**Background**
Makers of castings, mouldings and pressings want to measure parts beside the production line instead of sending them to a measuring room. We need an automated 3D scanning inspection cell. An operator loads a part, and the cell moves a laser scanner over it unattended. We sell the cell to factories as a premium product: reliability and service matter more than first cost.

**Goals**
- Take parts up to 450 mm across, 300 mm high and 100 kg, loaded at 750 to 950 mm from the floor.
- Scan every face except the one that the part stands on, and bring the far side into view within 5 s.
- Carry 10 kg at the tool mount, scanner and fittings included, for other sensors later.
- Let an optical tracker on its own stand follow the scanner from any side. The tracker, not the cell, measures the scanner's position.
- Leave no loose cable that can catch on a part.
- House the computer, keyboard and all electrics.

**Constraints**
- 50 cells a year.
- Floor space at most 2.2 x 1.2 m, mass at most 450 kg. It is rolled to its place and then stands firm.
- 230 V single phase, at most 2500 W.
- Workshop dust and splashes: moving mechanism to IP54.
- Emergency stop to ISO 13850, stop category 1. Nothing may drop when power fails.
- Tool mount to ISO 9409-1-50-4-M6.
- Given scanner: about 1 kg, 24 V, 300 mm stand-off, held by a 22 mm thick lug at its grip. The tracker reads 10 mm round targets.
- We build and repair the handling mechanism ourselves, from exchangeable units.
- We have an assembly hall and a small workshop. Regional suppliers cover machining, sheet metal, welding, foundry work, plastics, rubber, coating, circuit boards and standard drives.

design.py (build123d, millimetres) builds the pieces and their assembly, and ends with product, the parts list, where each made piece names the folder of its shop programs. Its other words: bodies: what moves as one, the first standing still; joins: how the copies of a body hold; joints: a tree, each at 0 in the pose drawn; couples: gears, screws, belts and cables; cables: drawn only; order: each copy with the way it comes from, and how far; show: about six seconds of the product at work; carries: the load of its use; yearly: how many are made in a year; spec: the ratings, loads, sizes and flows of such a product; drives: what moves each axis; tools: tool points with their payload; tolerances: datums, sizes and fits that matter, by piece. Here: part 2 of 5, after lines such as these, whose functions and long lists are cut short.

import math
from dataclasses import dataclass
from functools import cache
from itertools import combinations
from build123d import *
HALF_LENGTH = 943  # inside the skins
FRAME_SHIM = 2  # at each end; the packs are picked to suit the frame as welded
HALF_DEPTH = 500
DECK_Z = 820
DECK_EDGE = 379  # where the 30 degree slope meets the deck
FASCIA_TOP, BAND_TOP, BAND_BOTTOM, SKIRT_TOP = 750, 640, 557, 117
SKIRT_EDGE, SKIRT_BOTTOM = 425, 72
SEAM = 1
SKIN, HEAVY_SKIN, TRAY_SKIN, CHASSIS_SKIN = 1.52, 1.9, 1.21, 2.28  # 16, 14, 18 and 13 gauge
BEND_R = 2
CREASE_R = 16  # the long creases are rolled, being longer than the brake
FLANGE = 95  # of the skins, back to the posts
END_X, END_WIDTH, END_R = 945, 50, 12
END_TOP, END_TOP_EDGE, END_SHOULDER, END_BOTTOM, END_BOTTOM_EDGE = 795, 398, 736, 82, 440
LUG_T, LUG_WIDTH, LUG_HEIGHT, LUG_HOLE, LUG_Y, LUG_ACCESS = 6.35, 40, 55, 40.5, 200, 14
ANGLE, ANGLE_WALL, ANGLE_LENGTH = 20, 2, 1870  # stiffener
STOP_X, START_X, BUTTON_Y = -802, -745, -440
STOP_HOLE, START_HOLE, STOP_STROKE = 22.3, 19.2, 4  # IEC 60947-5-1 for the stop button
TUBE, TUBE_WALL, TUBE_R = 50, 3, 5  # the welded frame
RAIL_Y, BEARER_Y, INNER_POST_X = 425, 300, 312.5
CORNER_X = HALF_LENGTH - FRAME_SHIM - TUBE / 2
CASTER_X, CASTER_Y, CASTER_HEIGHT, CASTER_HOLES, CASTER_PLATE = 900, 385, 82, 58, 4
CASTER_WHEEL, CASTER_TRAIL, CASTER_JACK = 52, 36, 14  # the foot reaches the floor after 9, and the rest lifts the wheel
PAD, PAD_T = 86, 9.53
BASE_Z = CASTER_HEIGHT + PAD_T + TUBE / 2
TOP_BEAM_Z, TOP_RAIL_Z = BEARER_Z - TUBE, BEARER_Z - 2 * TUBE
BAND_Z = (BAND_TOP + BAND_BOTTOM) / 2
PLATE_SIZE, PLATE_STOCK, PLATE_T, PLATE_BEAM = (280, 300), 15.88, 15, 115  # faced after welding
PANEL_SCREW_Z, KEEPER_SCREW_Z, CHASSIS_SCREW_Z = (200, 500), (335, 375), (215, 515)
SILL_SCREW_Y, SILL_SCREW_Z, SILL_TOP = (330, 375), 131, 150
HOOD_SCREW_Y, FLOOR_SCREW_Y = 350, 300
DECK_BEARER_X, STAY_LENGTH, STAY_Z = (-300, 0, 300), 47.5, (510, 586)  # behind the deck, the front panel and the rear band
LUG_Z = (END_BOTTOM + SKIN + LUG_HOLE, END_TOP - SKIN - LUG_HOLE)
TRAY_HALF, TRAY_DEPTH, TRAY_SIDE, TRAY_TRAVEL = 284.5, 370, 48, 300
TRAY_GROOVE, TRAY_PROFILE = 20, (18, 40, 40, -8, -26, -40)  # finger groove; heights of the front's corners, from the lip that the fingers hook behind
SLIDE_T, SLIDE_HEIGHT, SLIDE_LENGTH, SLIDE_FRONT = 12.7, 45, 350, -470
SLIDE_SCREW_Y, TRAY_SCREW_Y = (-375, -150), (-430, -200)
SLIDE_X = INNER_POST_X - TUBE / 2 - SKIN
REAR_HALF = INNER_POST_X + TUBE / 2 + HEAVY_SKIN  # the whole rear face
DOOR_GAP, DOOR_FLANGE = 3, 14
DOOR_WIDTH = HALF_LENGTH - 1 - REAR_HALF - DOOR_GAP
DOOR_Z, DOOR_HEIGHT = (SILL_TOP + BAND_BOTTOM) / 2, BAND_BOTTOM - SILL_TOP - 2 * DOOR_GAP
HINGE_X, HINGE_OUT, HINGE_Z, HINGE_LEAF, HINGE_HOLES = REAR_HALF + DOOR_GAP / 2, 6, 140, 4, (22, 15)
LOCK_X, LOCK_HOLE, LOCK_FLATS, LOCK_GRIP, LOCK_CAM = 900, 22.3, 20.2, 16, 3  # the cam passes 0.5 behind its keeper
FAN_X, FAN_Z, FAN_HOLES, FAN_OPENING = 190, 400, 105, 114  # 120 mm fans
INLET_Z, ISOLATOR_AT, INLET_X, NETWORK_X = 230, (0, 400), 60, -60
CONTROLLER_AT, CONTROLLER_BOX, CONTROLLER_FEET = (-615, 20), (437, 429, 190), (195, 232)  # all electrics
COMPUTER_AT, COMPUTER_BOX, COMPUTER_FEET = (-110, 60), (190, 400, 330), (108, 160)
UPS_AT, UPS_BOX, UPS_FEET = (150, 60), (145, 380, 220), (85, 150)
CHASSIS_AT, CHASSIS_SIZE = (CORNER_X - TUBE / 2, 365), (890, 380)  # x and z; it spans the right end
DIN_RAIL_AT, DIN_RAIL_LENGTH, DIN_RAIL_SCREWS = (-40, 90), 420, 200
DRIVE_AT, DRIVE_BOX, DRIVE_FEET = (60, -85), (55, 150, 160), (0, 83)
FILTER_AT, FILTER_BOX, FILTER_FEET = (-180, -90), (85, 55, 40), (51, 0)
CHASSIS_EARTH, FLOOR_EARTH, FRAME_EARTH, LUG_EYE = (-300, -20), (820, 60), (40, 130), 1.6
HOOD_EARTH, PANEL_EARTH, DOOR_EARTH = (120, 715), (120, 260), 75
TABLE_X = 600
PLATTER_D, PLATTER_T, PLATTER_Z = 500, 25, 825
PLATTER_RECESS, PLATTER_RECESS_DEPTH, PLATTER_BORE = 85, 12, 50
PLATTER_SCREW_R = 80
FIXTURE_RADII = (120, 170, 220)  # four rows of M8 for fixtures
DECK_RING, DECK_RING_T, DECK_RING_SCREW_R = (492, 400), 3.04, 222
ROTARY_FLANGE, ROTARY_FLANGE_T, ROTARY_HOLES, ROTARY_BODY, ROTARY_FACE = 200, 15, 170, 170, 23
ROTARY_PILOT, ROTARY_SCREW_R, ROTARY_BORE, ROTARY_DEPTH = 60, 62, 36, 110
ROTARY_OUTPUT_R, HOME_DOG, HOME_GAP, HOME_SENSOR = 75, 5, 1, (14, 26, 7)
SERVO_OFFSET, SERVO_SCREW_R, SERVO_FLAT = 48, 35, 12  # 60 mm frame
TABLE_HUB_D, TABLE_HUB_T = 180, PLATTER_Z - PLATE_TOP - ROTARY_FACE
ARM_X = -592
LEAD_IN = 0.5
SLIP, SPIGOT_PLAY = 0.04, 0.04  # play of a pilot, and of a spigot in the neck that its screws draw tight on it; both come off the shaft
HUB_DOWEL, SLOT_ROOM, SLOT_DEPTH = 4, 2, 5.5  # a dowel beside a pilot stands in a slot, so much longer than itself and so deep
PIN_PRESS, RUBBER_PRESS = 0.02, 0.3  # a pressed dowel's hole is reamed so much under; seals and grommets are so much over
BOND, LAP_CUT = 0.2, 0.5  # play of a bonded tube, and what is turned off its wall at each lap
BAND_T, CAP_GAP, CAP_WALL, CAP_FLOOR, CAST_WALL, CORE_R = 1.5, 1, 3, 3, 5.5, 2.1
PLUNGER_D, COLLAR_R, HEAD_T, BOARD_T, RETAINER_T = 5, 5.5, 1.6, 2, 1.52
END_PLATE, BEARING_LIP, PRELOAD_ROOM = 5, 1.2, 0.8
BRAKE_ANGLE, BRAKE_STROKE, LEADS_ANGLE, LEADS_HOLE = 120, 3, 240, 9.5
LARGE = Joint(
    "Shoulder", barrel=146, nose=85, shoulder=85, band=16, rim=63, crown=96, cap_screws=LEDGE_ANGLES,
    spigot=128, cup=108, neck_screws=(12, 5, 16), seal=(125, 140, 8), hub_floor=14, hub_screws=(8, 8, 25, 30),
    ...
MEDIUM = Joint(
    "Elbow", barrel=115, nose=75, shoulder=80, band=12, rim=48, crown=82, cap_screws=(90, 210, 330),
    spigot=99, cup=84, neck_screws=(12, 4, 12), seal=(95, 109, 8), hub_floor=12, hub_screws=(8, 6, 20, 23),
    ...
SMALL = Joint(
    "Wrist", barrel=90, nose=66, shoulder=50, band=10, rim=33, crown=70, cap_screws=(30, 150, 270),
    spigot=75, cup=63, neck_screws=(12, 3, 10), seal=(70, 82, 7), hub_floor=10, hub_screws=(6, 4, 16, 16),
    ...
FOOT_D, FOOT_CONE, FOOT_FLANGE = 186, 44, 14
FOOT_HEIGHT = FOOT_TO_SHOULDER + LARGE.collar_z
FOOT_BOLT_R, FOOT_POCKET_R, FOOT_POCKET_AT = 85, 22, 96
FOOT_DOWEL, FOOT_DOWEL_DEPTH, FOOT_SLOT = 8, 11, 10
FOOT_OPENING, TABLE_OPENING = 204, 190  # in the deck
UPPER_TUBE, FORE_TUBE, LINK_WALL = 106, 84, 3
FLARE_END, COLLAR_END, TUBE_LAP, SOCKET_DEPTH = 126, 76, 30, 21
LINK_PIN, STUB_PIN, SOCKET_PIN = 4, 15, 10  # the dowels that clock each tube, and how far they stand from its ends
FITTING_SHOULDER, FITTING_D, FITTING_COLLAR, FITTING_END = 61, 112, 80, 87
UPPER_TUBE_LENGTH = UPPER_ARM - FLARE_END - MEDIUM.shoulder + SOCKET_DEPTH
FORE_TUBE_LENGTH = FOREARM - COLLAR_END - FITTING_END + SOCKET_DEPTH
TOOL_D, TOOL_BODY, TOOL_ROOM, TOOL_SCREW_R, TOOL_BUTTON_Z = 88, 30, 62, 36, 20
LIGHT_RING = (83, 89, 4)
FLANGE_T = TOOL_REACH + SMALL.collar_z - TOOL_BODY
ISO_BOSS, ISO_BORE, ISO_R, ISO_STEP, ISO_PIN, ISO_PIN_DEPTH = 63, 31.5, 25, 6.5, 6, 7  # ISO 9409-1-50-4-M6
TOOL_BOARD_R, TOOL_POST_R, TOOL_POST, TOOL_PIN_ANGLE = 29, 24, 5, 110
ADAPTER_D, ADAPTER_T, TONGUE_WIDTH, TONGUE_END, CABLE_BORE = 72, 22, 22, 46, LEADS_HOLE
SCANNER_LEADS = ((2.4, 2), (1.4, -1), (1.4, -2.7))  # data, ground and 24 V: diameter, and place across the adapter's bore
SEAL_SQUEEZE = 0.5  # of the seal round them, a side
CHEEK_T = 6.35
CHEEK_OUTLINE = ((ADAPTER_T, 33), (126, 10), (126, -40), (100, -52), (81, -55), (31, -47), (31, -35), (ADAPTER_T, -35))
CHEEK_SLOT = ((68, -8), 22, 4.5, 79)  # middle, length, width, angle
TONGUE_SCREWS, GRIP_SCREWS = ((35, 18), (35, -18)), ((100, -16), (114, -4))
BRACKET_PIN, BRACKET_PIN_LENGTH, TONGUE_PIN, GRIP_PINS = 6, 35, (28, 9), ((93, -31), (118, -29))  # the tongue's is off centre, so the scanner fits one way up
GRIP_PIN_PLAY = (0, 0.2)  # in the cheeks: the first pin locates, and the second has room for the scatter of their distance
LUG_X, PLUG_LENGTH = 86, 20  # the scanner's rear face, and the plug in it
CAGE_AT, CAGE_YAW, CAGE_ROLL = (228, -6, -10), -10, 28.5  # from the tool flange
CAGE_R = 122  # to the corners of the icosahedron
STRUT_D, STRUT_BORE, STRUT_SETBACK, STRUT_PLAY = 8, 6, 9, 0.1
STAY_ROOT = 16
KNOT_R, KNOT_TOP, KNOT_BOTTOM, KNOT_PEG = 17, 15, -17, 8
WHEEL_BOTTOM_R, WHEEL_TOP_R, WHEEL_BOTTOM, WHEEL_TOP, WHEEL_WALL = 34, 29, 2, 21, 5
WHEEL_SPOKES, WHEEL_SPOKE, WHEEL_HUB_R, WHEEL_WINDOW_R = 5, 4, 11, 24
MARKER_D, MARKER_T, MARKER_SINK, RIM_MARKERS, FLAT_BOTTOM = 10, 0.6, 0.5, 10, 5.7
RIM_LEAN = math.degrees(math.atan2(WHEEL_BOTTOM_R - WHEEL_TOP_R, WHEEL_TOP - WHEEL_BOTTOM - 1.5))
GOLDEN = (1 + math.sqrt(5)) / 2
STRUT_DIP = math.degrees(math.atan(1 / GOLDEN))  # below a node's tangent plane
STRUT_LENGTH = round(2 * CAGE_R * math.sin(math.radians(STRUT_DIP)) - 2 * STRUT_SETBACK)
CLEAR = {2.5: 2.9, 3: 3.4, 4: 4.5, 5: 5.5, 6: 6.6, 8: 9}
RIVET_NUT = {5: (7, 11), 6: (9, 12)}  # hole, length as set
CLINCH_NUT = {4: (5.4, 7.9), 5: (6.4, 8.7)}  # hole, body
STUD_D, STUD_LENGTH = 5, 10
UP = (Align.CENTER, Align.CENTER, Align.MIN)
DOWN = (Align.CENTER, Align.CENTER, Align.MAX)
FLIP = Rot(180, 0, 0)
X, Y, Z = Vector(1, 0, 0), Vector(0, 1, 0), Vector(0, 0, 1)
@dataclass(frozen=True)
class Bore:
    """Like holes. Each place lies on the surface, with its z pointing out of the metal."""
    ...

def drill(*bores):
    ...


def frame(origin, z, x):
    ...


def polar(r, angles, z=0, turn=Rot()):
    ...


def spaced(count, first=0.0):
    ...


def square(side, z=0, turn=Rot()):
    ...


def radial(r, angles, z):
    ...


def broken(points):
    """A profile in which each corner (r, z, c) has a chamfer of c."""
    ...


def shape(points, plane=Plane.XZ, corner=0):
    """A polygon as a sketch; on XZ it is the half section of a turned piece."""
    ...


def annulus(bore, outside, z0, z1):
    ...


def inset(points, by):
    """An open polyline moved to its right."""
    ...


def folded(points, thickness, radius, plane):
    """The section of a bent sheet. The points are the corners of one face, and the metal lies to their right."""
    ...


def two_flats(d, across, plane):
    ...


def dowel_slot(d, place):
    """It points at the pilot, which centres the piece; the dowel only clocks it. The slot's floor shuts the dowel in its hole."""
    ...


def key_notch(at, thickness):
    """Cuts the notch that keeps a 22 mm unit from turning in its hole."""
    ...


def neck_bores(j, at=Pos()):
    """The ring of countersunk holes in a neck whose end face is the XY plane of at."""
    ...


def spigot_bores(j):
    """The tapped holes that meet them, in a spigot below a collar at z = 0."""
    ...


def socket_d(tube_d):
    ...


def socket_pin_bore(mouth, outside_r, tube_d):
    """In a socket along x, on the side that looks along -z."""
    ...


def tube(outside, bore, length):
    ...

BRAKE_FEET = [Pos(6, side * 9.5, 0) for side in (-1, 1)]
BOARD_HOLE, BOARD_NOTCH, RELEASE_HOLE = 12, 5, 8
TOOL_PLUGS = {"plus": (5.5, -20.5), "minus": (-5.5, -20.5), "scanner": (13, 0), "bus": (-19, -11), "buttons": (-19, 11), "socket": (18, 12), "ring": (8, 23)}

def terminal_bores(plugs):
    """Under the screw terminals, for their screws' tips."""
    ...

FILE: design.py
@cache
def make_solenoid():
    """An open frame on a foot; it overhangs the star wheel, which lies toward -x."""
    with BuildPart() as solenoid:
        with Locations((1.5, 0, 10)):
            Box(14, 12, 12.5, align=UP)
        with Locations((7.3, 0, 0)):
            Box(2.6, 12, 22.5, align=UP)
        with Locations((7.8, 0, 0)):
            Box(3.6, 12, 2, align=UP)
        with Locations((6.6, 9.5, 0), (6.6, -9.5, 0)):
            Box(6.2, 7.2, 2, align=UP)
        drill(Bore([Pos(0, 0, 2) * foot for foot in BRAKE_FEET], CLEAR[2.5], 2), Bore([Pos(0, 0, 22.5)], PLUNGER_D, 12.5))
    return solenoid.part


@cache
def make_plunger():
    """Drawn pulled down: without current its spring lifts the collar in between the star's teeth."""
    r, tip = PLUNGER_D / 2, -END_PLATE - 0.5
    with BuildPart() as plunger:
        revolve(shape([(0, tip), (r, tip, 0.3), (r, 0.5), (COLLAR_R, 0.5), (COLLAR_R, 3), (r, 3), (r, 23.5, 0.3), (0, 23.5)]), Axis.Z)
    return plunger.part


@cache
def make_wire_bush():
    r = BOARD_HOLE / 2
    with BuildPart() as bush:
        revolve(shape([(r - 1.2, -1.2), (r, -1.2), (r + 0.3, 0), (r, 0), (r, BOARD_T), (r + 1.2, BOARD_T), (r + 1.2, BOARD_T + 1.5, 0.5), (r - 1.2, BOARD_T + 1.5, 0.5)]), Axis.Z)
    return bush.part


@cache
def make_lead_bush():
    r = LEADS_HOLE / 2
    with BuildPart() as bush:
        revolve(shape([(r - 0.9, -5), (r + RUBBER_PRESS / 2, -5, 0.5), (r + RUBBER_PRESS / 2, 0), (r + 1, 0), (r + 1, 1.2, 0.4), (r - 0.9, 1.2, 0.4)]), Axis.Z)
    return bush.part


# ---------------------------------------------------------------- foot, links and tool flange


def foot_profile():
    j = LARGE
    return [(j.spigot / 2, 0, LEAD_IN), (j.neck_r, 0), (j.neck_r, -j.neck), (j.r, -j.neck), (FOOT_D / 2, -FOOT_CONE), (FOOT_D / 2, -FOOT_HEIGHT, 1),
            (j.spigot / 2 + 4, -FOOT_HEIGHT, 1), (j.spigot / 2 + 4, -30), (j.spigot / 2, -26)]


def foot_bores():
    return {
        "bolts": Bore(polar(FOOT_BOLT_R, spaced(4, 0.5), FOOT_FLANGE - FOOT_HEIGHT), CLEAR[8], FOOT_FLANGE),
        "dowel": Bore(polar(FOOT_BOLT_R, [0], -FOOT_HEIGHT, FLIP), FOOT_DOWEL + PIN_PRESS, FOOT_DOWEL_DEPTH, ream=True, blind=True),
        "neck": neck_bores(LARGE),
    }


def foot_slot():
    """For the second dowel, which only clocks the foot."""
    with BuildSketch(Plane.XY.offset(-FOOT_HEIGHT)) as sketch:
        with Locations((-FOOT_BOLT_R, 0)):
            SlotOverall(FOOT_SLOT, FOOT_DOWEL + SLIP)
    return sketch.sketch


@cache
def make_foot():
    with BuildPart() as foot:
        revolve(shape(foot_profile()), Axis.Z)
        with Locations(*polar(FOOT_POCKET_AT, spaced(4, 0.5), FOOT_FLANGE - FOOT_HEIGHT)):
            Cylinder(FOOT_POCKET_R, FOOT_HEIGHT, align=UP, mode=Mode.SUBTRACT)
        extrude(foot_slot(), FOOT_DOWEL_DEPTH, mode=Mode.SUBTRACT)
        drill(*foot_bores().values())
    return foot.part


def stub_d(tube_d):
    return tube_d - 2 * (LINK_WALL - LAP_CUT) - BOND


def stub_pin_bore(j, tube_d, end, angle):
    r = stub_d(tube_d) / 2
    return Bore(radial(r, [angle], end - j.port + STUB_PIN), LINK_PIN - PIN_PRESS, r - min(r - 3, j.cup / 2) + 0.5, ream=True)


FLARE_PIN, COLLAR_PIN = stub_pin_bore(LARGE, UPPER_TUBE, FLARE_END, 180), stub_pin_bore(SMALL, FORE_TUBE, COLLAR_END, 0)


def link_end_profile(j, outside, tube_d, end):
    """A turned end of a link's tube: a spigot for the neck below z = 0, the outside, and a stub that is bonded into the tube."""
    top, stub_r, spigot_r = end - j.port, stub_d(tube_d) / 2, (j.spigot - SPIGOT_PLAY) / 2
    bore_r = min(stub_r - 3, j.cup / 2)
    inside = [(j.cup / 2, -2), (bore_r, 4)] if bore_r < j.cup / 2 else []
    return [(bore_r, top + TUBE_LAP, LEAD_IN), (stub_r, top + TUBE_LAP, 1), (stub_r, top), (tube_d / 2 + 0.8, top), *outside, (j.r, 0, 0.3),
            (spigot_r, 0), (spigot_r, -j.spigot_length, 1), (j.cup / 2, -j.spigot_length, LEAD_IN), *inside]


FLARE_R = 34  # of the hollow sweep from the shoulder to the tube


def flare_profile():
    return link_end_profile(LARGE, [(LARGE.r, 3)], UPPER_TUBE, FLARE_END)


@cache
def make_flare():
    points = broken(flare_profile())
    top = points.index((LARGE.r, 3)) - 1
    with BuildPart() as flare:
        with BuildSketch(Plane.XZ):
            with BuildLine():
                Polyline(*points[top + 1:], *points[:top + 1])
                RadiusArc(points[top], points[top + 1], -FLARE_R)
            make_face()
        revolve(axis=Axis.Z)
        drill(spigot_bores(LARGE), FLARE_PIN)
    return flare.part


def collar_profile():
    return link_end_profile(SMALL, [(SMALL.r, COLLAR_END - SMALL.port - 4)], FORE_TUBE, COLLAR_END)


@cache
def make_collar():
    with BuildPart() as collar:
        revolve(shape(collar_profile()), Axis.Z)
        drill(spigot_bores(SMALL), COLLAR_PIN)
    return collar.part


def link_tube_profile(outside, length):
    """Bored at z = 0 for the stub, and turned at the far end for the socket."""
    r, bore_r, lap = outside / 2, outside / 2 - LINK_WALL, length - SOCKET_DEPTH - 0.3
    return [(bore_r + LAP_CUT, 0, LEAD_IN), (r, 0), (r, lap), (r - LAP_CUT, lap), (r - LAP_CUT, length, LEAD_IN), (bore_r, length), (bore_r, TUBE_LAP + 1), (bore_r + LAP_CUT, TUBE_LAP + 1)]


def link_tube_bores(outside, length):
    """Both in one line, which sets the axes at the link's two ends parallel."""
    return Bore(radial(outside / 2, [0], STUB_PIN) + radial(outside / 2, [0], length - SOCKET_PIN), LINK_PIN, LINK_WALL + 0.5, ream=True)


def make_link_tube(outside, length):
    with BuildPart() as pipe:
        revolve(shape(link_tube_profile(outside, length)), Axis.Z)
        drill(link_tube_bores(outside, length))
    return pipe.part


def make_upper_tube():
    return make_link_tube(UPPER_TUBE, UPPER_TUBE_LENGTH)


def make_forearm_tube():
    return make_link_tube(FORE_TUBE, FORE_TUBE_LENGTH)


FITTING_PIN = socket_pin_bore(FITTING_END, FITTING_D / 2, FORE_TUBE)
FITTING_PORT = FITTING_SHOULDER + MEDIUM.neck


def domed(r, rest):
    """A half section that starts with a half ball about the origin."""
    with BuildSketch(Plane.XZ) as sketch:
        with BuildLine():
            RadiusArc((0, -r), (r, 0), -r)
            Polyline((r, 0), *rest, (0, rest[-1][1]), (0, -r))
        make_face()
    return sketch.sketch


@cache
def fitting_skin(extra=0):
    """The forearm's elbow: a ball with one leg up to the joint (+z) and one along the forearm (+x)."""
    r, lip = FITTING_D / 2, FORE_TUBE / 2 + 3
    with BuildPart() as skin:
        revolve(Rot(0, 0, 180) * domed(MEDIUM.r, [(MEDIUM.r, FITTING_PORT + extra)]), Axis.Z)
        stock = [(FITTING_END + 2, lip - 1), (FITTING_END + extra, lip - 1)] if extra else []
        revolve(shape([(0, 0), (0, r), (FITTING_COLLAR, r, 1.5), (FITTING_END, lip), *stock, (FITTING_END + extra, 0)]), Axis.X)
        fillet(skin.edges().filter_by(GeomType.BSPLINE), 3)
    return skin.part


def fitting_room(beyond=0):
    wide, neck, throat = MEDIUM.r - CAST_WALL, MEDIUM.spigot / 2 - 2.5, FORE_TUBE / 2 - LAP_CUT - 2.5
    socket = FITTING_END - SOCKET_DEPTH
    with BuildPart() as room:
        revolve(domed(wide, [(wide, FITTING_SHOULDER - 12), (neck, FITTING_SHOULDER - 6), (neck, FITTING_PORT + beyond)]), Axis.Z)
        revolve(shape([(0, 0), (0, wide - 2), (socket - 14, wide - 2), (socket - 3, throat), (FITTING_END + beyond, throat), (FITTING_END + beyond, 0)], Plane.XY), Axis.X)
    return room.part


@cache
def make_elbow_fitting():
    j, bore_r, socket_r = MEDIUM, MEDIUM.spigot / 2, socket_d(FORE_TUBE) / 2
    floor, socket = FITTING_PORT - j.spigot_length - 1, FITTING_END - SOCKET_DEPTH
    with BuildPart() as fitting:
        add(fitting_skin())
        add(fitting_room(), mode=Mode.SUBTRACT)
        revolve(shape([(0, FITTING_PORT), (bore_r + LEAD_IN, FITTING_PORT), (bore_r, FITTING_PORT - LEAD_IN), (bore_r, floor), (0, floor)]), Axis.Z, mode=Mode.SUBTRACT)
        revolve(annulus(2 * j.neck_r, j.barrel + 4, FITTING_SHOULDER, FITTING_PORT), Axis.Z, mode=Mode.SUBTRACT)
        revolve(shape([(FITTING_END, 0), (FITTING_END, socket_r + LEAD_IN), (FITTING_END - LEAD_IN, socket_r), (socket, socket_r), (socket, 0)], Plane.XY), Axis.X, mode=Mode.SUBTRACT)
        drill(neck_bores(j, Pos(0, 0, FITTING_PORT)), FITTING_PIN)
    return fitting.part


def tool_housing_profile():
    j = SMALL
    return [(j.spigot / 2, 0, LEAD_IN), (j.neck_r, 0), (j.neck_r, -j.neck), (TOOL_D / 2, -j.neck), (TOOL_D / 2, -TOOL_BODY, 0.3),
            (TOOL_ROOM / 2, -TOOL_BODY, LEAD_IN), (TOOL_ROOM / 2, -j.spigot_length - 1), (j.spigot / 2, -j.spigot_length - 1)]


TOOL_FITTING_ANGLES = (180, 255, 0)  # teach button, function button, I/O socket


def tool_housing_bores():
    return {
        "flange": Bore(polar(TOOL_SCREW_R, spaced(4, 0.5), -TOOL_BODY, FLIP), 4, 8, tap=True, blind=True),
        "fittings": Bore(radial(TOOL_D / 2, TOOL_FITTING_ANGLES, -TOOL_BUTTON_Z), 8, (TOOL_D - TOOL_ROOM) / 2 + 0.5, tap=True, fine=1),  # M8 x 1, IEC 61076-2-104
        "dowel": Bore(polar(TOOL_SCREW_R, [TOOL_PIN_ANGLE], -TOOL_BODY, FLIP), 3 - PIN_PRESS, 4.5, ream=True, blind=True),
        "neck": neck_bores(SMALL),
    }


@cache
def make_tool_housing():
    with BuildPart() as housing:
        revolve(shape(tool_housing_profile()), Axis.Z)
        drill(*tool_housing_bores().values())
    return housing.part


def tool_flange_profile():
    """z = 0 is the face that takes the tool."""
    ring_r, ring_z, pilot_r = LIGHT_RING[0] / 2 - 0.05, LIGHT_RING[2] - FLANGE_T, (TOOL_ROOM - SLIP) / 2
    return [(ISO_BORE / 2, 0, LEAD_IN), (ISO_BOSS / 2, 0, LEAD_IN), (ISO_BOSS / 2, -ISO_STEP), (TOOL_D / 2, -ISO_STEP, 1), (TOOL_D / 2, ring_z), (ring_r, ring_z),
            (ring_r, -FLANGE_T, 0.3), (pilot_r, -FLANGE_T), (pilot_r, -FLANGE_T - 2, LEAD_IN), (ISO_BORE / 2, -FLANGE_T - 2, LEAD_IN)]


TOOL_POST_ANGLES = (0, 180)
ISO_PIN_PLACE = polar(ISO_R, [90])[0]
RING_LEAD = radial(LIGHT_RING[0] / 2, [270], LIGHT_RING[2] / 2 + 0.3 - FLANGE_T)[0]


def tool_flange_bores():
    screws = polar(TOOL_SCREW_R, spaced(4, 0.5), -ISO_STEP)
    return {
        "tool": Bore(polar(ISO_R, spaced(4, 0.5)), 6, 10, tap=True, blind=True),
        "pin": Bore([ISO_PIN_PLACE], ISO_PIN, ISO_PIN_DEPTH, ream=True, blind=True),
        "heads": Bore(screws, 7.5, 4.5, blind=True),
        "screws": Bore(screws, CLEAR[4], FLANGE_T - ISO_STEP),
        "posts": Bore(polar(TOOL_POST_R, TOOL_POST_ANGLES, -FLANGE_T - 2, FLIP), 3, 6, tap=True, blind=True),
        "dowel": Bore(polar(TOOL_SCREW_R, [-TOOL_PIN_ANGLE], -FLANGE_T, FLIP), 3 + PIN_PRESS, 4.5, ream=True, blind=True),
        "lead": Bore([RING_LEAD], 3, (LIGHT_RING[0] - ISO_BORE) / 2 + 0.5),
    }


@cache
def make_tool_flange():
    with BuildPart() as flange:
        revolve(shape(tool_flange_profile()), Axis.Z)
        drill(*tool_flange_bores().values())
    return flange.part


def make_light_ring():
    return tube(LIGHT_RING[1], LIGHT_RING[0], LIGHT_RING[2])


@cache
def make_tool_board():
    with BuildPart() as board:
        revolve(annulus(BOARD_HOLE, 2 * TOOL_BOARD_R, 0, BOARD_T), Axis.Z)
        drill(Bore(polar(TOOL_POST_R, TOOL_POST_ANGLES, BOARD_T), 3.2, BOARD_T), *terminal_bores(TOOL_PLUGS))
    return board.part


@cache
def make_tool_button():
    with BuildPart() as button:
        revolve(shape([(0, -11), (4, -11, 0.5), (4, 0), (5.5, 0), (5.5, 3, 0.6), (3.2, 3), (3.2, 6.5, 0.8), (0, 6.5)]), Axis.Z)
    return button.part


def make_tool_socket():
    with BuildPart() as socket:
        revolve(shape([(0, -11), (4, -11, 0.5), (4, 0), (5.5, 0), (5.5, 2), (4, 2), (4, 8, 0.4), (2.8, 8), (2.8, 3), (0, 3)]), Axis.Z)
    return socket.part


# ---------------------------------------------------------------- scanner, bracket and marker cage

ADAPTER_PLANE = frame((0, 0, 0), X, -Z)  # the adapter's own axes in those of the bracket


def adapter_profile():
    r, pilot_r = ADAPTER_D / 2, (ISO_BORE - SLIP) / 2
    return [(CABLE_BORE / 2, TONGUE_END), (r - 3, TONGUE_END, 1), (r - 3, ADAPTER_T), (r, ADAPTER_T, 1.5), (r, 0, 1), (pilot_r, 0), (pilot_r, -4, LEAD_IN), (CABLE_BORE / 2, -4)]


def adapter_bores():
    screws = polar(ISO_R, spaced(4, 0.5), ADAPTER_T)
    return {
        "heads": Bore(screws, 11, 10, blind=True),
        "screws": Bore(screws, CLEAR[6], ADAPTER_T),
        "cheeks": Bore([frame((-z, TONGUE_WIDTH / 2, x), Y, X) for x, z in TONGUE_SCREWS], 5, TONGUE_WIDTH, tap=True),
        "key": Bore([frame((-TONGUE_PIN[1], TONGUE_WIDTH / 2, TONGUE_PIN[0]), Y, X)], BRACKET_PIN - PIN_PRESS, TONGUE_WIDTH, ream=True),
    }


@cache
def make_adapter():
    with BuildPart() as adapter:
        revolve(shape(adapter_profile()), Axis.Z)
        with Locations(*[(0, side * (TONGUE_WIDTH + ADAPTER_D) / 2, ADAPTER_T) for side in (-1, 1)]):
            Box(ADAPTER_D, ADAPTER_D, TONGUE_END, align=UP, mode=Mode.SUBTRACT)
        extrude(dowel_slot(ISO_PIN, ISO_PIN_PLACE), SLOT_DEPTH, mode=Mode.SUBTRACT)
        drill(*adapter_bores().values())
    return adapter.part


def make_cable_seal():
    """It shuts the adapter's bore round the scanner's leads. The slits by which they are laid in are left out."""
    r = CABLE_BORE / 2
    with BuildPart() as seal:
        revolve(shape([(0, -5), (r + SEAL_SQUEEZE, -5, 1), (r + SEAL_SQUEEZE, 0), (r + 1, 0), (r + 1, 1.2, 0.4), (0, 1.2)]), Axis.Z)
        for d, y in SCANNER_LEADS:
            with Locations((0, y)):
                Hole((d - RUBBER_PRESS) / 2)
    return seal.part


def cheek_bores():
    pins = [Bore([Pos(*at, CHEEK_T)], BRACKET_PIN + play, CHEEK_T, ream=True) for at, play in zip(GRIP_PINS, GRIP_PIN_PLAY)]
    return [Bore([Pos(x, z, CHEEK_T) for x, z in TONGUE_SCREWS + GRIP_SCREWS], CLEAR[5], CHEEK_T), *pins]


@cache
def make_cheek():
    """Its rear edge stands on the adapter's shoulder, and a notch there takes the tongue's pin."""
    middle, length, width, angle = CHEEK_SLOT
    with BuildPart() as cheek:
        extrude(shape(CHEEK_OUTLINE, Plane.XY, 3), CHEEK_T, dir=Z)
        with BuildSketch():
            with Locations(middle):
                SlotOverall(length, width, rotation=angle)
            with Locations((ADAPTER_T, TONGUE_PIN[1])):
                SlotCenterToCenter(2 * (TONGUE_PIN[0] - ADAPTER_T) + 1, BRACKET_PIN + 0.1)
        extrude(amount=CHEEK_T, mode=Mode.SUBTRACT)
        drill(*cheek_bores())
    return cheek.part


CAGE = Pos(*CAGE_AT) * Rot(0, 0, CAGE_YAW) * Rot(CAGE_ROLL, 0, 0)  # x is the line of sight, y the cameras' base
CORNERS = [Vector(c).normalized() for a in (1, -1) for b in (GOLDEN, -GOLDEN) for c in ((0, a, b), (a, b, 0), (b, 0, a))]
EDGES = [(a, b) for a, b in combinations(range(12), 2) if CORNERS[a].dot(CORNERS[b]) > 0.4 and abs((CORNERS[a] + CORNERS[b]).normalized().X) < 0.99]
STAYED = [k for k, c in enumerate(CORNERS) if abs(c.X) < 1e-6]
SCANNER_BEAM = ((-82, 42, 22, 24), (-76, 42, 38, 42), (-58, 46, 56, 56), (-30, 55, 80, 68), (0, 60, 92, 76))  # y, middle, depth, height
SCANNER_GRIP = ((130, 0, -18, 20, 36), (150, 1, -16, 34, 42), (185, 0, -12, 40, 48), (225, -5, -10, 44, 52), (255, -10, -10, 60, 60), (275, -14, -10, 76, 56))  # x, y, z, width, height
SCANNER_SOCKET = frame((168, 0, -20), (-0.1, 0, -1), Y)  # the stalk for the hand-held cable
LENSES = [Pos(70, side * 56, 0) * Rot(0, 0, -side * 10) * Rot(0, 90, 0) for side in (-1, 1)]
PROJECTOR = Pos(104, 0, 0) * Rot(0, 90, 0)


def rounded_section(plane, across, high):
    with BuildSketch(plane) as sketch:
        RectangleRounded(across, high, 0.42 * min(across, high))
    return sketch.sketch


SCANNER_PLUG = frame((LUG_X, 0, 0), -X, Z)


def grip_bores():
    screws, pins = ([frame((x, TONGUE_WIDTH / 2, z), Y, X) for x, z in spots] for spots in (GRIP_SCREWS, GRIP_PINS))
    return [Bore(screws, 5, TONGUE_WIDTH, tap=True), Bore(pins, BRACKET_PIN - PIN_PRESS, TONGUE_WIDTH), Bore([SCANNER_PLUG], 5, 6, tap=True, fine=0.5)]


def make_scanner_plug():
    """M5 x 0.5, IEC 61076-2-105. It passes the adapter's bore before the seal goes in."""
    return panel_unit([(0, -4.5), (2.5, -4.5, 0.3), (2.5, 0), (3.4, 0), (3.4, PLUG_LENGTH, 0.3), (0, PLUG_LENGTH)])


@cache
def make_scanner():
    """The bought head, in the bracket's coordinates: a camera beam on a grip, with a metal lug for the cheeks and the plug, and sockets for the stays."""
    beam = SCANNER_BEAM + tuple((-y, *rest) for y, *rest in SCANNER_BEAM[-2::-1])
    with BuildPart() as scanner:
        loft([rounded_section(Plane(CAGE * frame((x, y, 0), Y, X)), depth, high) for y, x, depth, high in beam])
        loft([rounded_section(Plane(frame(row[:3], X, Y)), *row[3:]) for row in SCANNER_GRIP])
        with Locations(SCANNER_SOCKET):
            Cylinder(7, 104, align=UP)
            with Locations((0, 0, 104)):
                Cylinder(8.5, 4, align=UP)
        with Locations(*[CAGE * p for p in LENSES]):
            with Locations((0, 0, 6)):
                Cylinder(19, 26, align=DOWN)
            Cylinder(15, 40, align=UP, mode=Mode.SUBTRACT)
        with Locations(CAGE * PROJECTOR):
            with Locations((0, 0, 6)):
                Cylinder(22, 20, align=DOWN)
            Cylinder(18, 10, align=UP, mode=Mode.SUBTRACT)
        with Locations(*[CAGE * frame(CORNERS[k] * 12, CORNERS[k], X) for k in STAYED]):
            Cylinder(8, 24, align=UP)
        extrude(shape(((LUG_X, 11), (150, 2), (150, -36), (LUG_X, -40)), Plane.XZ, 6), TONGUE_WIDTH / 2, both=True)
        with Locations(*[(100, side * (TONGUE_WIDTH / 2 + 10), -22) for side in (-1, 1)]):
            Box(56, 20, 80, mode=Mode.SUBTRACT)
        drill(*grip_bores(), Bore([CAGE * frame(CORNERS[k] * 36, CORNERS[k], X) for k in STAYED], STRUT_D + STRUT_PLAY, 36 - STAY_ROOT))
    return scanner.part


@cache
def make_lens():
    return tube(29.8, 0, 2)


def make_projector_window():
    return tube(35.8, 0, 2)


@cache
def make_strut():
    return tube(STRUT_D, STRUT_BORE, STRUT_LENGTH)


@cache
def make_stay():
    return tube(STRUT_D, STRUT_BORE, CAGE_R - STRUT_SETBACK - STAY_ROOT)


def knot_profile():
    """The knot in which five struts meet. Its lower cone is square to them, and its peg takes the marker wheel and backs the middle marker."""
    dip = math.radians(STRUT_DIP)
    cone_r = lambda z: (KNOT_R + z * math.sin(dip)) / math.cos(dip)
    peg_r = (KNOT_PEG - SLIP) / 2
    return [(0, WHEEL_TOP - MARKER_SINK), (peg_r, WHEEL_TOP - MARKER_SINK, 0.3), (peg_r, KNOT_TOP), (10, KNOT_TOP), (cone_r(-1), 2), (cone_r(-1), -1), (cone_r(KNOT_BOTTOM), KNOT_BOTTOM), (0, KNOT_BOTTOM)]


def knot_bores():
    """The struts' holes run right through, so that each strut can be pushed in from outside."""
    struts = [Rot(0, 0, a) * Rot(0, 90 + STRUT_DIP, 0) * Pos(0, 0, KNOT_R) for a in spaced(5)]
    return [Bore([Pos(0, 0, KNOT_BOTTOM) * FLIP], STRUT_D + STRUT_PLAY, -KNOT_BOTTOM), Bore(struts, STRUT_D + STRUT_PLAY, 2 * KNOT_R + 5)]


@cache
def make_knot():
    with BuildPart() as knot:
        revolve(shape(knot_profile()), Axis.Z)
        drill(*knot_bores())
    return knot.part


def wheel_profile():
    slope = (WHEEL_BOTTOM_R - WHEEL_TOP_R) / (WHEEL_TOP - WHEEL_BOTTOM)
    inside = WHEEL_BOTTOM_R - WHEEL_WALL
    return [(KNOT_PEG / 2, WHEEL_TOP), (WHEEL_TOP_R, WHEEL_TOP, 1.5), (WHEEL_BOTTOM_R, WHEEL_BOTTOM + 1.5), (WHEEL_BOTTOM_R, WHEEL_BOTTOM, 0.3), (inside, WHEEL_BOTTOM),
            (round(inside - slope * (KNOT_TOP - WHEEL_BOTTOM), 1), KNOT_TOP), (KNOT_PEG / 2, KNOT_TOP, LEAD_IN)]


def flat_r(z):
    """How far from the axis the rim's flats lie."""
    lean = math.radians(RIM_LEAN)
    return WHEEL_BOTTOM_R - (z - WHEEL_BOTTOM - 1.5) * math.tan(lean) - MARKER_SINK / math.cos(lean)


MIDDLE_SEAT = Bore([Pos(0, 0, WHEEL_TOP)], MARKER_D + 0.2, MARKER_SINK, blind=True)


def marker_seats():
    """Each marker lies on a flat face: ten round a wheel's rim, and one in its middle."""
    z = (WHEEL_TOP + WHEEL_BOTTOM + 1.5) / 2
    return polar(flat_r(z), spaced(RIM_MARKERS), z, Rot(0, 90 - RIM_LEAN, 0)) + [Pos(0, 0, WHEEL_TOP - MARKER_SINK)]


def wheel_windows():
    with BuildSketch() as sketch:
        Circle(WHEEL_WINDOW_R)
        Circle(WHEEL_HUB_R, mode=Mode.SUBTRACT)
        with PolarLocations(WHEEL_WINDOW_R / 2 + 1, WHEEL_SPOKES):
            Rectangle(WHEEL_WINDOW_R, WHEEL_SPOKE, mode=Mode.SUBTRACT)
        fillet(sketch.vertices(), 3.3)
    return sketch.sketch


@cache
def make_marker_wheel():
    with BuildPart() as wheel:
        revolve(shape(wheel_profile()), Axis.Z)
        extrude(wheel_windows(), WHEEL_TOP, mode=Mode.SUBTRACT)
        corners = [(flat_r(FLAT_BOTTOM), FLAT_BOTTOM), (WHEEL_BOTTOM_R, FLAT_BOTTOM), (WHEEL_BOTTOM_R, WHEEL_TOP), (flat_r(WHEEL_TOP), WHEEL_TOP)]
        flat = extrude(shape(corners), MARKER_D, both=True, mode=Mode.PRIVATE)
        with PolarLocations(0, RIM_MARKERS):
            add(flat, mode=Mode.SUBTRACT)
        drill(MIDDLE_SEAT)
    return wheel.part


@cache
def make_marker():
    return tube(MARKER_D, 0, MARKER_T)


# ---------------------------------------------------------------- frame


def box_tube(length, bores=()):
    """Square tube along z, about its middle."""
    with BuildPart() as member:
        with BuildSketch():
            RectangleRounded(TUBE, TUBE, TUBE_R)
            RectangleRounded(TUBE - 2 * TUBE_WALL, TUBE - 2 * TUBE_WALL, TUBE_R - TUBE_WALL, mode=Mode.SUBTRACT)
        extrude(amount=length / 2, both=True)
        drill(*bores)
    return member.part


def wall_bores(side, stations, d, across=0.0, sink=0):
    """Holes in the tube's wall on that side."""
    return Bore([frame(side * (TUBE / 2) + Z.cross(side) * across + Z * z, side, Z) for z in stations], d, TUBE_WALL, sink=sink)


def nut_holes(side, stations, thread, across=0.0):
    hole = RIVET_NUT[thread][0]
    return wall_bores(side, stations, hole, across, hole + 1)


def both(values):
    return [side * v for v in values for side in (-1, 1)]


POST_LENGTH, POST_Z = TOP_RAIL_Z - BASE_Z - TUBE, (TOP_RAIL_Z + BASE_Z) / 2
INNER_SPAN, OUTER_SPAN = 2 * RAIL_Y - TUBE, 2 * RAIL_Y + TUBE

MEMBERS = {
    "Long rail": (2 * CORNER_X + TUBE, []),
    "Post": (POST_LENGTH, [nut_holes(X, [z - POST_Z for z in (*PANEL_SCREW_Z, *KEEPER_SCREW_Z, BAND_Z)], 6), nut_holes(-X, [z - POST_Z for z in CHASSIS_SCREW_Z], 6)]),
    "Floor beam": (INNER_SPAN, [nut_holes(Y, both([FLOOR_SCREW_Y]), 6), nut_holes(X, both(SILL_SCREW_Y), 6, SILL_SCREW_Z - BASE_Z), nut_holes(X, both([LUG_Y]), 6, LUG_Z[0] - BASE_Z)]),
    "Tray runner": (INNER_SPAN, [nut_holes(X, SLIDE_SCREW_Y, 5)]),
    "End beam": (OUTER_SPAN, [nut_holes(X, both([HOOD_SCREW_Y]), 6), nut_holes(X, both([LUG_Y]), 6, LUG_Z[1] - TOP_BEAM_Z)]),
    "Plate beam": (OUTER_SPAN, []),
    "Deck bearer": (2 * BEARER_Y - TUBE, []),
    "Panel stay": (STAY_LENGTH, []),
}


@cache
def make_member(name):
    return box_tube(*MEMBERS[name])


def plate(size, thickness, bores, corner=5):
    with BuildPart() as blank:
        with BuildSketch():
            RectangleRounded(*size, corner)
        extrude(amount=thickness)
        drill(*bores)
    return blank.part


def arm_plate_bores():
    return [Bore([Pos(0, 0, PLATE_T)], 60, PLATE_T), Bore(polar(FOOT_BOLT_R, spaced(4, 0.5), PLATE_T), 8, PLATE_T, tap=True), Bore(polar(FOOT_BOLT_R, (0, 180), PLATE_T), FOOT_DOWEL - PIN_PRESS, PLATE_T, ream=True)]


def make_arm_plate():
    return plate(PLATE_SIZE, PLATE_T, arm_plate_bores())


def table_plate_bores():
    return [Bore([Pos(0, 0, PLATE_T)], ROTARY_BODY + 1, PLATE_T), Bore(square(ROTARY_HOLES, PLATE_T), 8, PLATE_T, tap=True), Bore([Pos(*FRAME_EARTH, PLATE_T)], 5, PLATE_T, tap=True)]


def make_table_plate():
    return plate(PLATE_SIZE, PLATE_T, table_plate_bores())


def pad_bores():
    return [Bore(square(CASTER_HOLES, PAD_T), 6, PAD_T, tap=True)]


@cache
def make_frame_shim():
    return tube(18, 7, FRAME_SHIM)


@cache
def make_caster_pad():
    return plate((PAD, PAD), PAD_T, pad_bores())


def feet(at, spread, z):
    return [Pos(at[0] + x, at[1] + y, z) for x in sorted({-spread[0], spread[0]}) for y in sorted({-spread[1], spread[1]})]


FLOOR_SCREWS = [Pos(x, y, CHASSIS_SKIN) for x in both([INNER_POST_X, CORNER_X]) for y in both([FLOOR_SCREW_Y])]
CHASSIS_SCREWS = feet((0, 0), (RAIL_Y, CHASSIS_SCREW_Z[1] - CHASSIS_AT[1]), CHASSIS_SKIN)
FLOOR_UNITS = {"Controller": (CONTROLLER_AT, CONTROLLER_FEET[::-1]), "Computer": (COMPUTER_AT, COMPUTER_FEET), "UPS": (UPS_AT, UPS_FEET)}
FLOOR_NUTS = [p for unit in FLOOR_UNITS.values() for p in feet(*unit, CHASSIS_SKIN)]
CHASSIS_NUTS = [p for unit in ((DIN_RAIL_AT, (DIN_RAIL_SCREWS, 0)), (DRIVE_AT, DRIVE_FEET), (FILTER_AT, FILTER_FEET)) for p in feet(*unit, CHASSIS_SKIN)]


def mounting_bores(screws, nuts, earth):
    return [Bore(screws, 7, CHASSIS_SKIN), Bore(nuts, CLINCH_NUT[5][0], CHASSIS_SKIN), Bore([Pos(*earth, CHASSIS_SKIN)], STUD_D, CHASSIS_SKIN)]


def floor_bores():
    return mounting_bores(FLOOR_SCREWS, FLOOR_NUTS, FLOOR_EARTH)


def make_floor():
    return plate((2 * HALF_LENGTH - 6, INNER_SPAN - 4), CHASSIS_SKIN, floor_bores())


def chassis_bores():
    return mounting_bores(CHASSIS_SCREWS, CHASSIS_NUTS, CHASSIS_EARTH)


def make_chassis():
    return plate(CHASSIS_SIZE, CHASSIS_SKIN, chassis_bores())


# ---------------------------------------------------------------- skins

HOOD_X = HALF_LENGTH + HEAVY_SKIN
HOOD_OUTLINE = [(-HALF_DEPTH, BAND_TOP), (-HALF_DEPTH, FASCIA_TOP), (-DECK_EDGE, DECK_Z), (DECK_EDGE, DECK_Z), (HALF_DEPTH, FASCIA_TOP), (HALF_DEPTH, BAND_TOP)]
SLOPE = math.atan2(DECK_Z - FASCIA_TOP, HALF_DEPTH - DECK_EDGE)
SKIN_X = HALF_LENGTH + SKIN


def on_slope(x):
    return Pos(x, BUTTON_Y, FASCIA_TOP + (HALF_DEPTH + BUTTON_Y) * math.tan(SLOPE)) * Rot(math.degrees(SLOPE), 0, 0)


def on_face(x, z):
    return frame((x, -HALF_DEPTH, z), -Y, X)


REAR = Rot(0, 0, 180)
HOOD_STUD = REAR * on_face(*HOOD_EARTH) * Rot(0, 0, -90)


def deck_ring_screws(z):
    return polar(DECK_RING_SCREW_R, spaced(4, 0.5), z)


def make_hood():
    holes = ((on_slope(STOP_X), STOP_HOLE), (on_slope(START_X), START_HOLE), (Pos(ARM_X, 0, DECK_Z), FOOT_OPENING), (Pos(TABLE_X, 0, DECK_Z), TABLE_OPENING), (HOOD_STUD, STUD_D))
    with BuildPart() as hood:
        extrude(folded(HOOD_OUTLINE, HEAVY_SKIN, CREASE_R, Plane.YZ), HOOD_X, both=True)
        drill(*(Bore([at], d, HEAVY_SKIN + 1) for at, d in holes), Bore([Pos(TABLE_X, 0, 0) * p for p in deck_ring_screws(DECK_Z)], CLEAR[3], HEAVY_SKIN + 1))
        key_notch(on_slope(STOP_X), HEAVY_SKIN)
    return hood.part


@cache
def make_hood_end():
    """Flat, with x across the cabinet and y up."""
    with BuildPart() as wall:
        with BuildSketch() as outline:
            Polygon(*inset(HOOD_OUTLINE, HEAVY_SKIN)[::-1], align=None)
            fillet(outline.vertices().filter_by_position(Axis.Y, BAND_TOP + 1, DECK_Z), CREASE_R)
        extrude(amount=HEAVY_SKIN)
        drill(Bore([Pos(y, TOP_BEAM_Z, HEAVY_SKIN) for y in both([HOOD_SCREW_Y])] + [Pos(y, LUG_Z[1], HEAVY_SKIN) for y in both([LUG_Y])], 7, HEAVY_SKIN))
    return wall.part


@cache
def make_stiffener():
    with BuildPart() as angle:
        extrude(shape([(0, 0), (ANGLE, 0), (ANGLE, ANGLE_WALL), (ANGLE_WALL, ANGLE_WALL), (ANGLE_WALL, ANGLE), (0, ANGLE)], Plane.XY), ANGLE_LENGTH / 2, both=True)
    return angle.part


def returned(right, left, thickness, z, deep=(FLANGE, FLANGE)):
    """The plan of a skin in the front face whose two ends are bent back."""
    points = [(right, deep[0] - HALF_DEPTH), (right, -HALF_DEPTH), (left, -HALF_DEPTH), (left, deep[1] - HALF_DEPTH)]
    return folded(points, thickness, BEND_R, Plane.XY.offset(z))


def flange_places(x, spots):
    """On the outside of both end flanges, at each (y, z)."""
    return [frame((side * x, y, z), X * side, Z) for side in (-1, 1) for y, z in spots]


def skirted_panel(top, flange, spots):
    start = SKIRT_TOP + 8
    with BuildPart() as panel:
        extrude(returned(SKIN_X, -SKIN_X, SKIN, start, (flange, flange)), top - start, dir=Z)
        extrude(folded([(-SKIRT_EDGE, SKIRT_BOTTOM), (-HALF_DEPTH, SKIRT_TOP), (-HALF_DEPTH, SILL_TOP)], SKIN, 8 * SKIN + 0.04, Plane.YZ), HALF_LENGTH - BEND_R, both=True)
        drill(Bore(flange_places(SKIN_X, spots), 7, SKIN))
    return panel.part


PANEL_SPOTS = [(-RAIL_Y, z) for z in PANEL_SCREW_Z]
SILL_SPOTS = [(-y, SILL_SCREW_Z) for y in SILL_SCREW_Y]
BAND_HALF = (BAND_TOP - BAND_BOTTOM) / 2 - SEAM


def make_front_panel():
    return skirted_panel(BAND_BOTTOM, FLANGE, PANEL_SPOTS)


def make_rear_sill():
    return skirted_panel(SILL_TOP, 2 * FLANGE, SILL_SPOTS)


@cache
def make_front_band():
    """Its long inner flange lies between the tray's runner and slide."""
    with BuildPart() as band:
        extrude(returned(SKIN_X, SLIDE_X, SKIN, 0, (FLANGE, HALF_DEPTH + SLIDE_FRONT + SLIDE_LENGTH)), BAND_HALF, both=True)
        drill(Bore([frame((SKIN_X, -RAIL_Y, 0), X, Z)], 7, SKIN), Bore([frame((SLIDE_X, y, 0), -X, Z) for y in SLIDE_SCREW_Y], 6, SKIN))
    return band.part


def make_rear_band():
    with BuildPart() as band:
        extrude(returned(SKIN_X, -SKIN_X, SKIN, 0), BAND_HALF, both=True)
        drill(Bore(flange_places(SKIN_X, [(-RAIL_Y, 0)]), 7, SKIN))
    return band.part


FANS = [on_face(x, FAN_Z) for x in both([FAN_X])]
ISOLATOR, INLET, NETWORK = on_face(*ISOLATOR_AT), on_face(INLET_X, INLET_Z), on_face(NETWORK_X, INLET_Z)
PANEL_NUTS = [on_face(x, DOOR_Z + z + dz) for x in both([HINGE_X - HINGE_HOLES[0]]) for z in both([HINGE_Z]) for dz in both([HINGE_HOLES[1]])]
PANEL_STUD = on_face(*PANEL_EARTH)


def rear_panel_bores():
    return [Bore(PANEL_NUTS, CLINCH_NUT[4][0], HEAVY_SKIN), Bore([PANEL_STUD], STUD_D, HEAVY_SKIN), Bore(FANS, FAN_OPENING, HEAVY_SKIN), Bore([fan * p for fan in FANS for p in square(FAN_HOLES)], CLEAR[4], HEAVY_SKIN),
            Bore([ISOLATOR, INLET, NETWORK], STOP_HOLE, HEAVY_SKIN), Bore(flange_places(REAR_HALF, PANEL_SPOTS), 7, HEAVY_SKIN)]


def make_rear_panel():
    with BuildPart() as panel:
        extrude(returned(REAR_HALF, -REAR_HALF, HEAVY_SKIN, DOOR_Z), DOOR_HEIGHT / 2, both=True)
        drill(*rear_panel_bores())
        for at in (ISOLATOR, INLET, NETWORK):
            key_notch(at, HEAVY_SKIN)
    return panel.part


DOOR_EDGE = REAR_HALF + DOOR_GAP
LOCK = Pos(LOCK_X - DOOR_EDGE, 0, 0)
DOOR_NUTS = [Pos(HINGE_X + HINGE_HOLES[0] - DOOR_EDGE, z + dz, 0) for z in both([HINGE_Z]) for dz in both([HINGE_HOLES[1]])]
DOOR_STUD = Pos(DOOR_EARTH, 0, 0) * REAR


def door_bores():
    return [Bore(DOOR_NUTS, CLINCH_NUT[4][0], HEAVY_SKIN), Bore([DOOR_STUD], STUD_D, HEAVY_SKIN)]


@cache
def make_door():
    """Its outer face lies on XY, with the hinged edge at x = 0."""
    half, corner = DOOR_HEIGHT / 2, BEND_R + HEAVY_SKIN
    with BuildPart() as door:
        extrude(folded([(0, -DOOR_FLANGE), (0, 0), (DOOR_WIDTH, 0), (DOOR_WIDTH, -DOOR_FLANGE)], HEAVY_SKIN, BEND_R, Plane.XZ), half - corner, both=True)
        extrude(folded([(-half, -DOOR_FLANGE), (-half, 0), (half, 0), (half, -DOOR_FLANGE)], HEAVY_SKIN, BEND_R, Plane.YZ.offset(DOOR_WIDTH / 2)), DOOR_WIDTH / 2 - corner, both=True)
        with BuildSketch():
            with Locations((DOOR_WIDTH / 2, 0)):
                with GridLocations(130, 30, 2, 7):
                    SlotOverall(110, 6)
        extrude(amount=-HEAVY_SKIN, mode=Mode.SUBTRACT)
        extrude(two_flats(LOCK_HOLE, LOCK_FLATS, Plane(LOCK)), -HEAVY_SKIN, mode=Mode.SUBTRACT)
        drill(*door_bores())
    return door.part


KEEPER_Z, KEEPER_HALF = sum(KEEPER_SCREW_Z) / 2, (KEEPER_SCREW_Z[1] - KEEPER_SCREW_Z[0]) / 2


@cache
def make_keeper():
    """The door shuts against it, and the lock's cam turns in behind it."""
    y = HALF_DEPTH - DOOR_FLANGE
    with BuildPart() as keeper:
        extrude(folded([(LOCK_X + 20, y), (SKIN_X, y), (SKIN_X, HALF_DEPTH - FLANGE)], SKIN, BEND_R, Plane.XY), KEEPER_HALF + 12, both=True)
        drill(Bore([frame((SKIN_X, RAIL_Y, z), X, Z) for z in both([KEEPER_HALF])], 7, SKIN))
    return keeper.part


END_OUTLINE = [(0, END_BOTTOM), (-END_BOTTOM_EDGE, END_BOTTOM), (-HALF_DEPTH, SKIRT_TOP), (-HALF_DEPTH, END_SHOULDER), (-END_TOP_EDGE, END_TOP), (0, END_TOP)]


@cache
def make_end_rim():
    """Half of an end cap's rim; the two halves and the plate are welded and ground flush."""
    with BuildPart() as rim:
        extrude(folded(END_OUTLINE, SKIN, END_R, Plane.YZ), END_WIDTH / 2, both=True)
    return rim.part


ACCESS_HOLES = [Pos(y, z, SKIN) for y in both([LUG_Y]) for z in LUG_Z]


@cache
def make_end_wall():
    """A straight driver reaches each lug's screw through a plugged hole."""
    half = inset(END_OUTLINE, SKIN)[1:-1]
    with BuildPart() as wall:
        extrude(shape([(-y, z) for y, z in half] + half[::-1], Plane.XY, END_R), SKIN, dir=Z)
        drill(Bore(ACCESS_HOLES, LUG_ACCESS, SKIN))
    return wall.part


@cache
def make_blanking_plug():
    r = (LUG_ACCESS + RUBBER_PRESS) / 2
    return panel_unit([(0, -8), (r, -8, 1), (r, 0), (r + 1.5, 0), (r + 1.5, 1, 0.6), (0, 1)])


def lug_bores():
    return [Bore([Pos(0, LUG_HOLE, LUG_T)], 7, LUG_T)]


@cache
def make_end_lug():
    with BuildPart() as lug:
        Box(LUG_WIDTH, LUG_HEIGHT, LUG_T, align=(Align.CENTER, Align.MIN, Align.MIN))
        fillet(lug.edges().filter_by(Axis.Z).group_by(Axis.Y)[-1], 5)
        drill(*lug_bores())
    return lug.part


TRAY_X = SLIDE_X - SLIDE_T
TRAY_FLOOR, TRAY_START = TRAY_PROFILE[-1] + TRAY_SKIN, TRAY_GROOVE + TRAY_SKIN - HALF_DEPTH


def make_tray_front():
    depths = (0, 0, TRAY_GROOVE, TRAY_GROOVE, 0, 0)
    points = [(45 - HALF_DEPTH, TRAY_PROFILE[-1])] + [(y - HALF_DEPTH, z) for y, z in zip(depths[::-1], TRAY_PROFILE[::-1])]
    with BuildPart() as front:
        extrude(folded(points, TRAY_SKIN, BEND_R, Plane.YZ), TRAY_HALF, both=True)
    return front.part


def make_tray():
    corner, top, back = BEND_R + TRAY_SKIN, TRAY_FLOOR + TRAY_SIDE, TRAY_START + TRAY_DEPTH
    with BuildPart() as tray:
        extrude(folded([(TRAY_X, top), (TRAY_X, TRAY_FLOOR), (-TRAY_X, TRAY_FLOOR), (-TRAY_X, top)], TRAY_SKIN, BEND_R, Plane.XZ.offset(-TRAY_START)), TRAY_DEPTH - corner, dir=Y)
        extrude(folded([(back, TRAY_FLOOR + 25), (back, TRAY_FLOOR), (back - 30, TRAY_FLOOR)], TRAY_SKIN, BEND_R, Plane.YZ), TRAY_X - corner, both=True)
        drill(Bore(flange_places(TRAY_X, [(y, 0) for y in TRAY_SCREW_Y]), CLEAR[4], TRAY_SKIN))
    return tray.part


# ---------------------------------------------------------------- turntable


def platter_bores():
    screws, fixture = polar(PLATTER_SCREW_R, spaced(6), PLATTER_T), [p for r in FIXTURE_RADII for p in polar(r, spaced(4, 0.5), PLATTER_T)]
    return {"heads": Bore(screws, 11, 6.5, blind=True), "screws": Bore(screws, CLEAR[6], PLATTER_T), "fixture": Bore(fixture, 8, 14, tap=True, blind=True)}


def make_platter():
    floor = PLATTER_T - PLATTER_RECESS_DEPTH
    with BuildPart() as platter:
        revolve(shape([(PLATTER_BORE / 2, 0), (PLATTER_D / 2, 0), (PLATTER_D / 2, PLATTER_T, 1), (PLATTER_RECESS / 2, PLATTER_T, 1), (PLATTER_RECESS / 2, floor), (PLATTER_BORE / 2, floor, LEAD_IN)]), Axis.Z)
        drill(*platter_bores().values())
    return platter.part


def table_hub_profile():
    """It closes the rotary table's bore against fingers and chips."""
    top, spigot_r, pilot_r = TABLE_HUB_T, (PLATTER_BORE - SLIP) / 2, (ROTARY_PILOT - SLIP) / 2
    return [(0, top + 8), (spigot_r, top + 8, 1), (spigot_r, top), (TABLE_HUB_D / 2, top, 1), (TABLE_HUB_D / 2, 0, 1), (pilot_r, 0), (pilot_r, -3, LEAD_IN), (0, -3)]


def table_hub_bores():
    screws = polar(ROTARY_SCREW_R, spaced(6, 0.5), TABLE_HUB_T)
    return {"heads": Bore(screws, 11, 6.5, blind=True), "screws": Bore(screws, CLEAR[6], TABLE_HUB_T), "platter": Bore(polar(PLATTER_SCREW_R, spaced(6), TABLE_HUB_T), 6, TABLE_HUB_T, tap=True)}


def make_table_hub():
    with BuildPart() as hub:
        revolve(shape(table_hub_profile()), Axis.Z)
        drill(*table_hub_bores().values())
    return hub.part


def deck_ring_bores():
    return [Bore(deck_ring_screws(DECK_RING_T), 3, DECK_RING_T, tap=True)]


def make_deck_ring():
    with BuildPart() as ring:
        revolve(annulus(DECK_RING[1], DECK_RING[0], 0, DECK_RING_T), Axis.Z)
        drill(*deck_ring_bores())
    return ring.part


SERVO = Pos(0, SERVO_OFFSET, -ROTARY_DEPTH)
RING_GEAR_R = SERVO_OFFSET - 12


def rotary_case_bores():
    return Bore([SERVO * p for p in polar(SERVO_SCREW_R, spaced(4, 0.5), 0, FLIP)], 5, 10, tap=True)


def make_rotary_case():
    """A hollow rotary table. Its planetary stage lies undrawn in the neck, and its pinion drives the ring gear."""
    with BuildPart() as case:
        with BuildSketch():
            RectangleRounded(ROTARY_FLANGE, ROTARY_FLANGE, 10)
        extrude(amount=ROTARY_FLANGE_T)
        Cylinder(ROTARY_BODY / 2, 50, align=DOWN)
        with Locations(SERVO):
            Box(62, 62, 12, align=UP)
            Cylinder(31, ROTARY_DEPTH - 50, align=UP)
            Cylinder(12.1, ROTARY_DEPTH - 20, align=UP, mode=Mode.SUBTRACT)
            Cylinder(25, 3.5, align=UP, mode=Mode.SUBTRACT)
        revolve(shape([(0, -50), (ROTARY_BORE / 2, -50), (ROTARY_BORE / 2, -44), (72, -44), (72, -12), (ROTARY_OUTPUT_R + 0.05, -12), (ROTARY_OUTPUT_R + 0.05, ROTARY_FLANGE_T), (0, ROTARY_FLANGE_T)]), Axis.Z, mode=Mode.SUBTRACT)
        drill(Bore(square(ROTARY_HOLES, ROTARY_FLANGE_T), CLEAR[8], ROTARY_FLANGE_T), rotary_case_bores())
    return case.part


def rotary_output_bores():
    return Bore(polar(ROTARY_SCREW_R, spaced(6, 0.5), ROTARY_FACE), 6, 13, tap=True)


def make_rotary_output():
    """One dog on its rim passes the home sensor once a turn."""
    with BuildPart() as output:
        revolve(shape([(ROTARY_BORE / 2, -42), (RING_GEAR_R - 0.1, -42), (RING_GEAR_R - 0.1, -11.95), (ROTARY_OUTPUT_R, -11.95), (ROTARY_OUTPUT_R, ROTARY_FACE, 1),
                       (ROTARY_PILOT / 2, ROTARY_FACE, LEAD_IN), (ROTARY_PILOT / 2, 2), (ROTARY_BORE / 2, 2)]), Axis.Z)
        with Locations((ROTARY_OUTPUT_R, 0, ROTARY_FLANGE_T + 1)):
            Box(2 * HOME_DOG, 8, 5, align=UP)
        drill(rotary_output_bores())
    return output.part


def make_rotary_input():
    with BuildPart() as pinion:
        revolve(annulus(0, 24, 4, ROTARY_DEPTH - 22), Axis.Z)
        extrude(two_flats(14, SERVO_FLAT, Plane.XY), 31, mode=Mode.SUBTRACT)
    return pinion.part


HOME_SENSOR_X = ROTARY_OUTPUT_R + HOME_DOG + HOME_GAP + HOME_SENSOR[0] / 2


def make_home_sensor():
    with BuildPart() as sensor:
        Box(*HOME_SENSOR, align=UP)
    return sensor.part


def make_servo_case():
    with BuildPart() as servo:
        Box(60, 60, 7, align=DOWN)
        revolve(shape([(0, 3), (24.98, 3, LEAD_IN), (24.98, -1), (28, -1), (28, -98), (26, -98), (26, -124, 3), (0, -124)]), Axis.Z)
        with Locations((0, 30, -85), (0, 28, -111)):
            Box(20, 14, 14)
        with Locations((0, 0, 3)):
            Cylinder(7.05, 90, align=DOWN, mode=Mode.SUBTRACT)
        drill(Bore(polar(SERVO_SCREW_R, spaced(4, 0.5)), CLEAR[5], 7))
    return servo.part


def make_servo_shaft():
    with BuildPart() as shaft:
        revolve(annulus(0, 14, -86.9, 30), Axis.Z)
        with Locations(*[(0, side * (SERVO_FLAT / 2 + 2), 3.5) for side in (-1, 1)]):
            Box(16, 4, 30, align=UP, mode=Mode.SUBTRACT)
    return shaft.part


# ---------------------------------------------------------------- bought parts of the cabinet

WHEEL_AXLE = frame((CASTER_TRAIL, 0, CASTER_WHEEL / 2), Y, X)


@cache
def make_caster_plate():
    with BuildPart() as top:
        with BuildSketch(Plane.XY.offset(CASTER_HEIGHT)):
            RectangleRounded(73, 73, 7)
        extrude(amount=-CASTER_PLATE)
        with Locations((0, 0, CASTER_HEIGHT - CASTER_PLATE)):
            Cylinder(28, 6, align=DOWN)
        drill(Bore(square(CASTER_HOLES, CASTER_HEIGHT), 7, CASTER_PLATE))
    return top.part
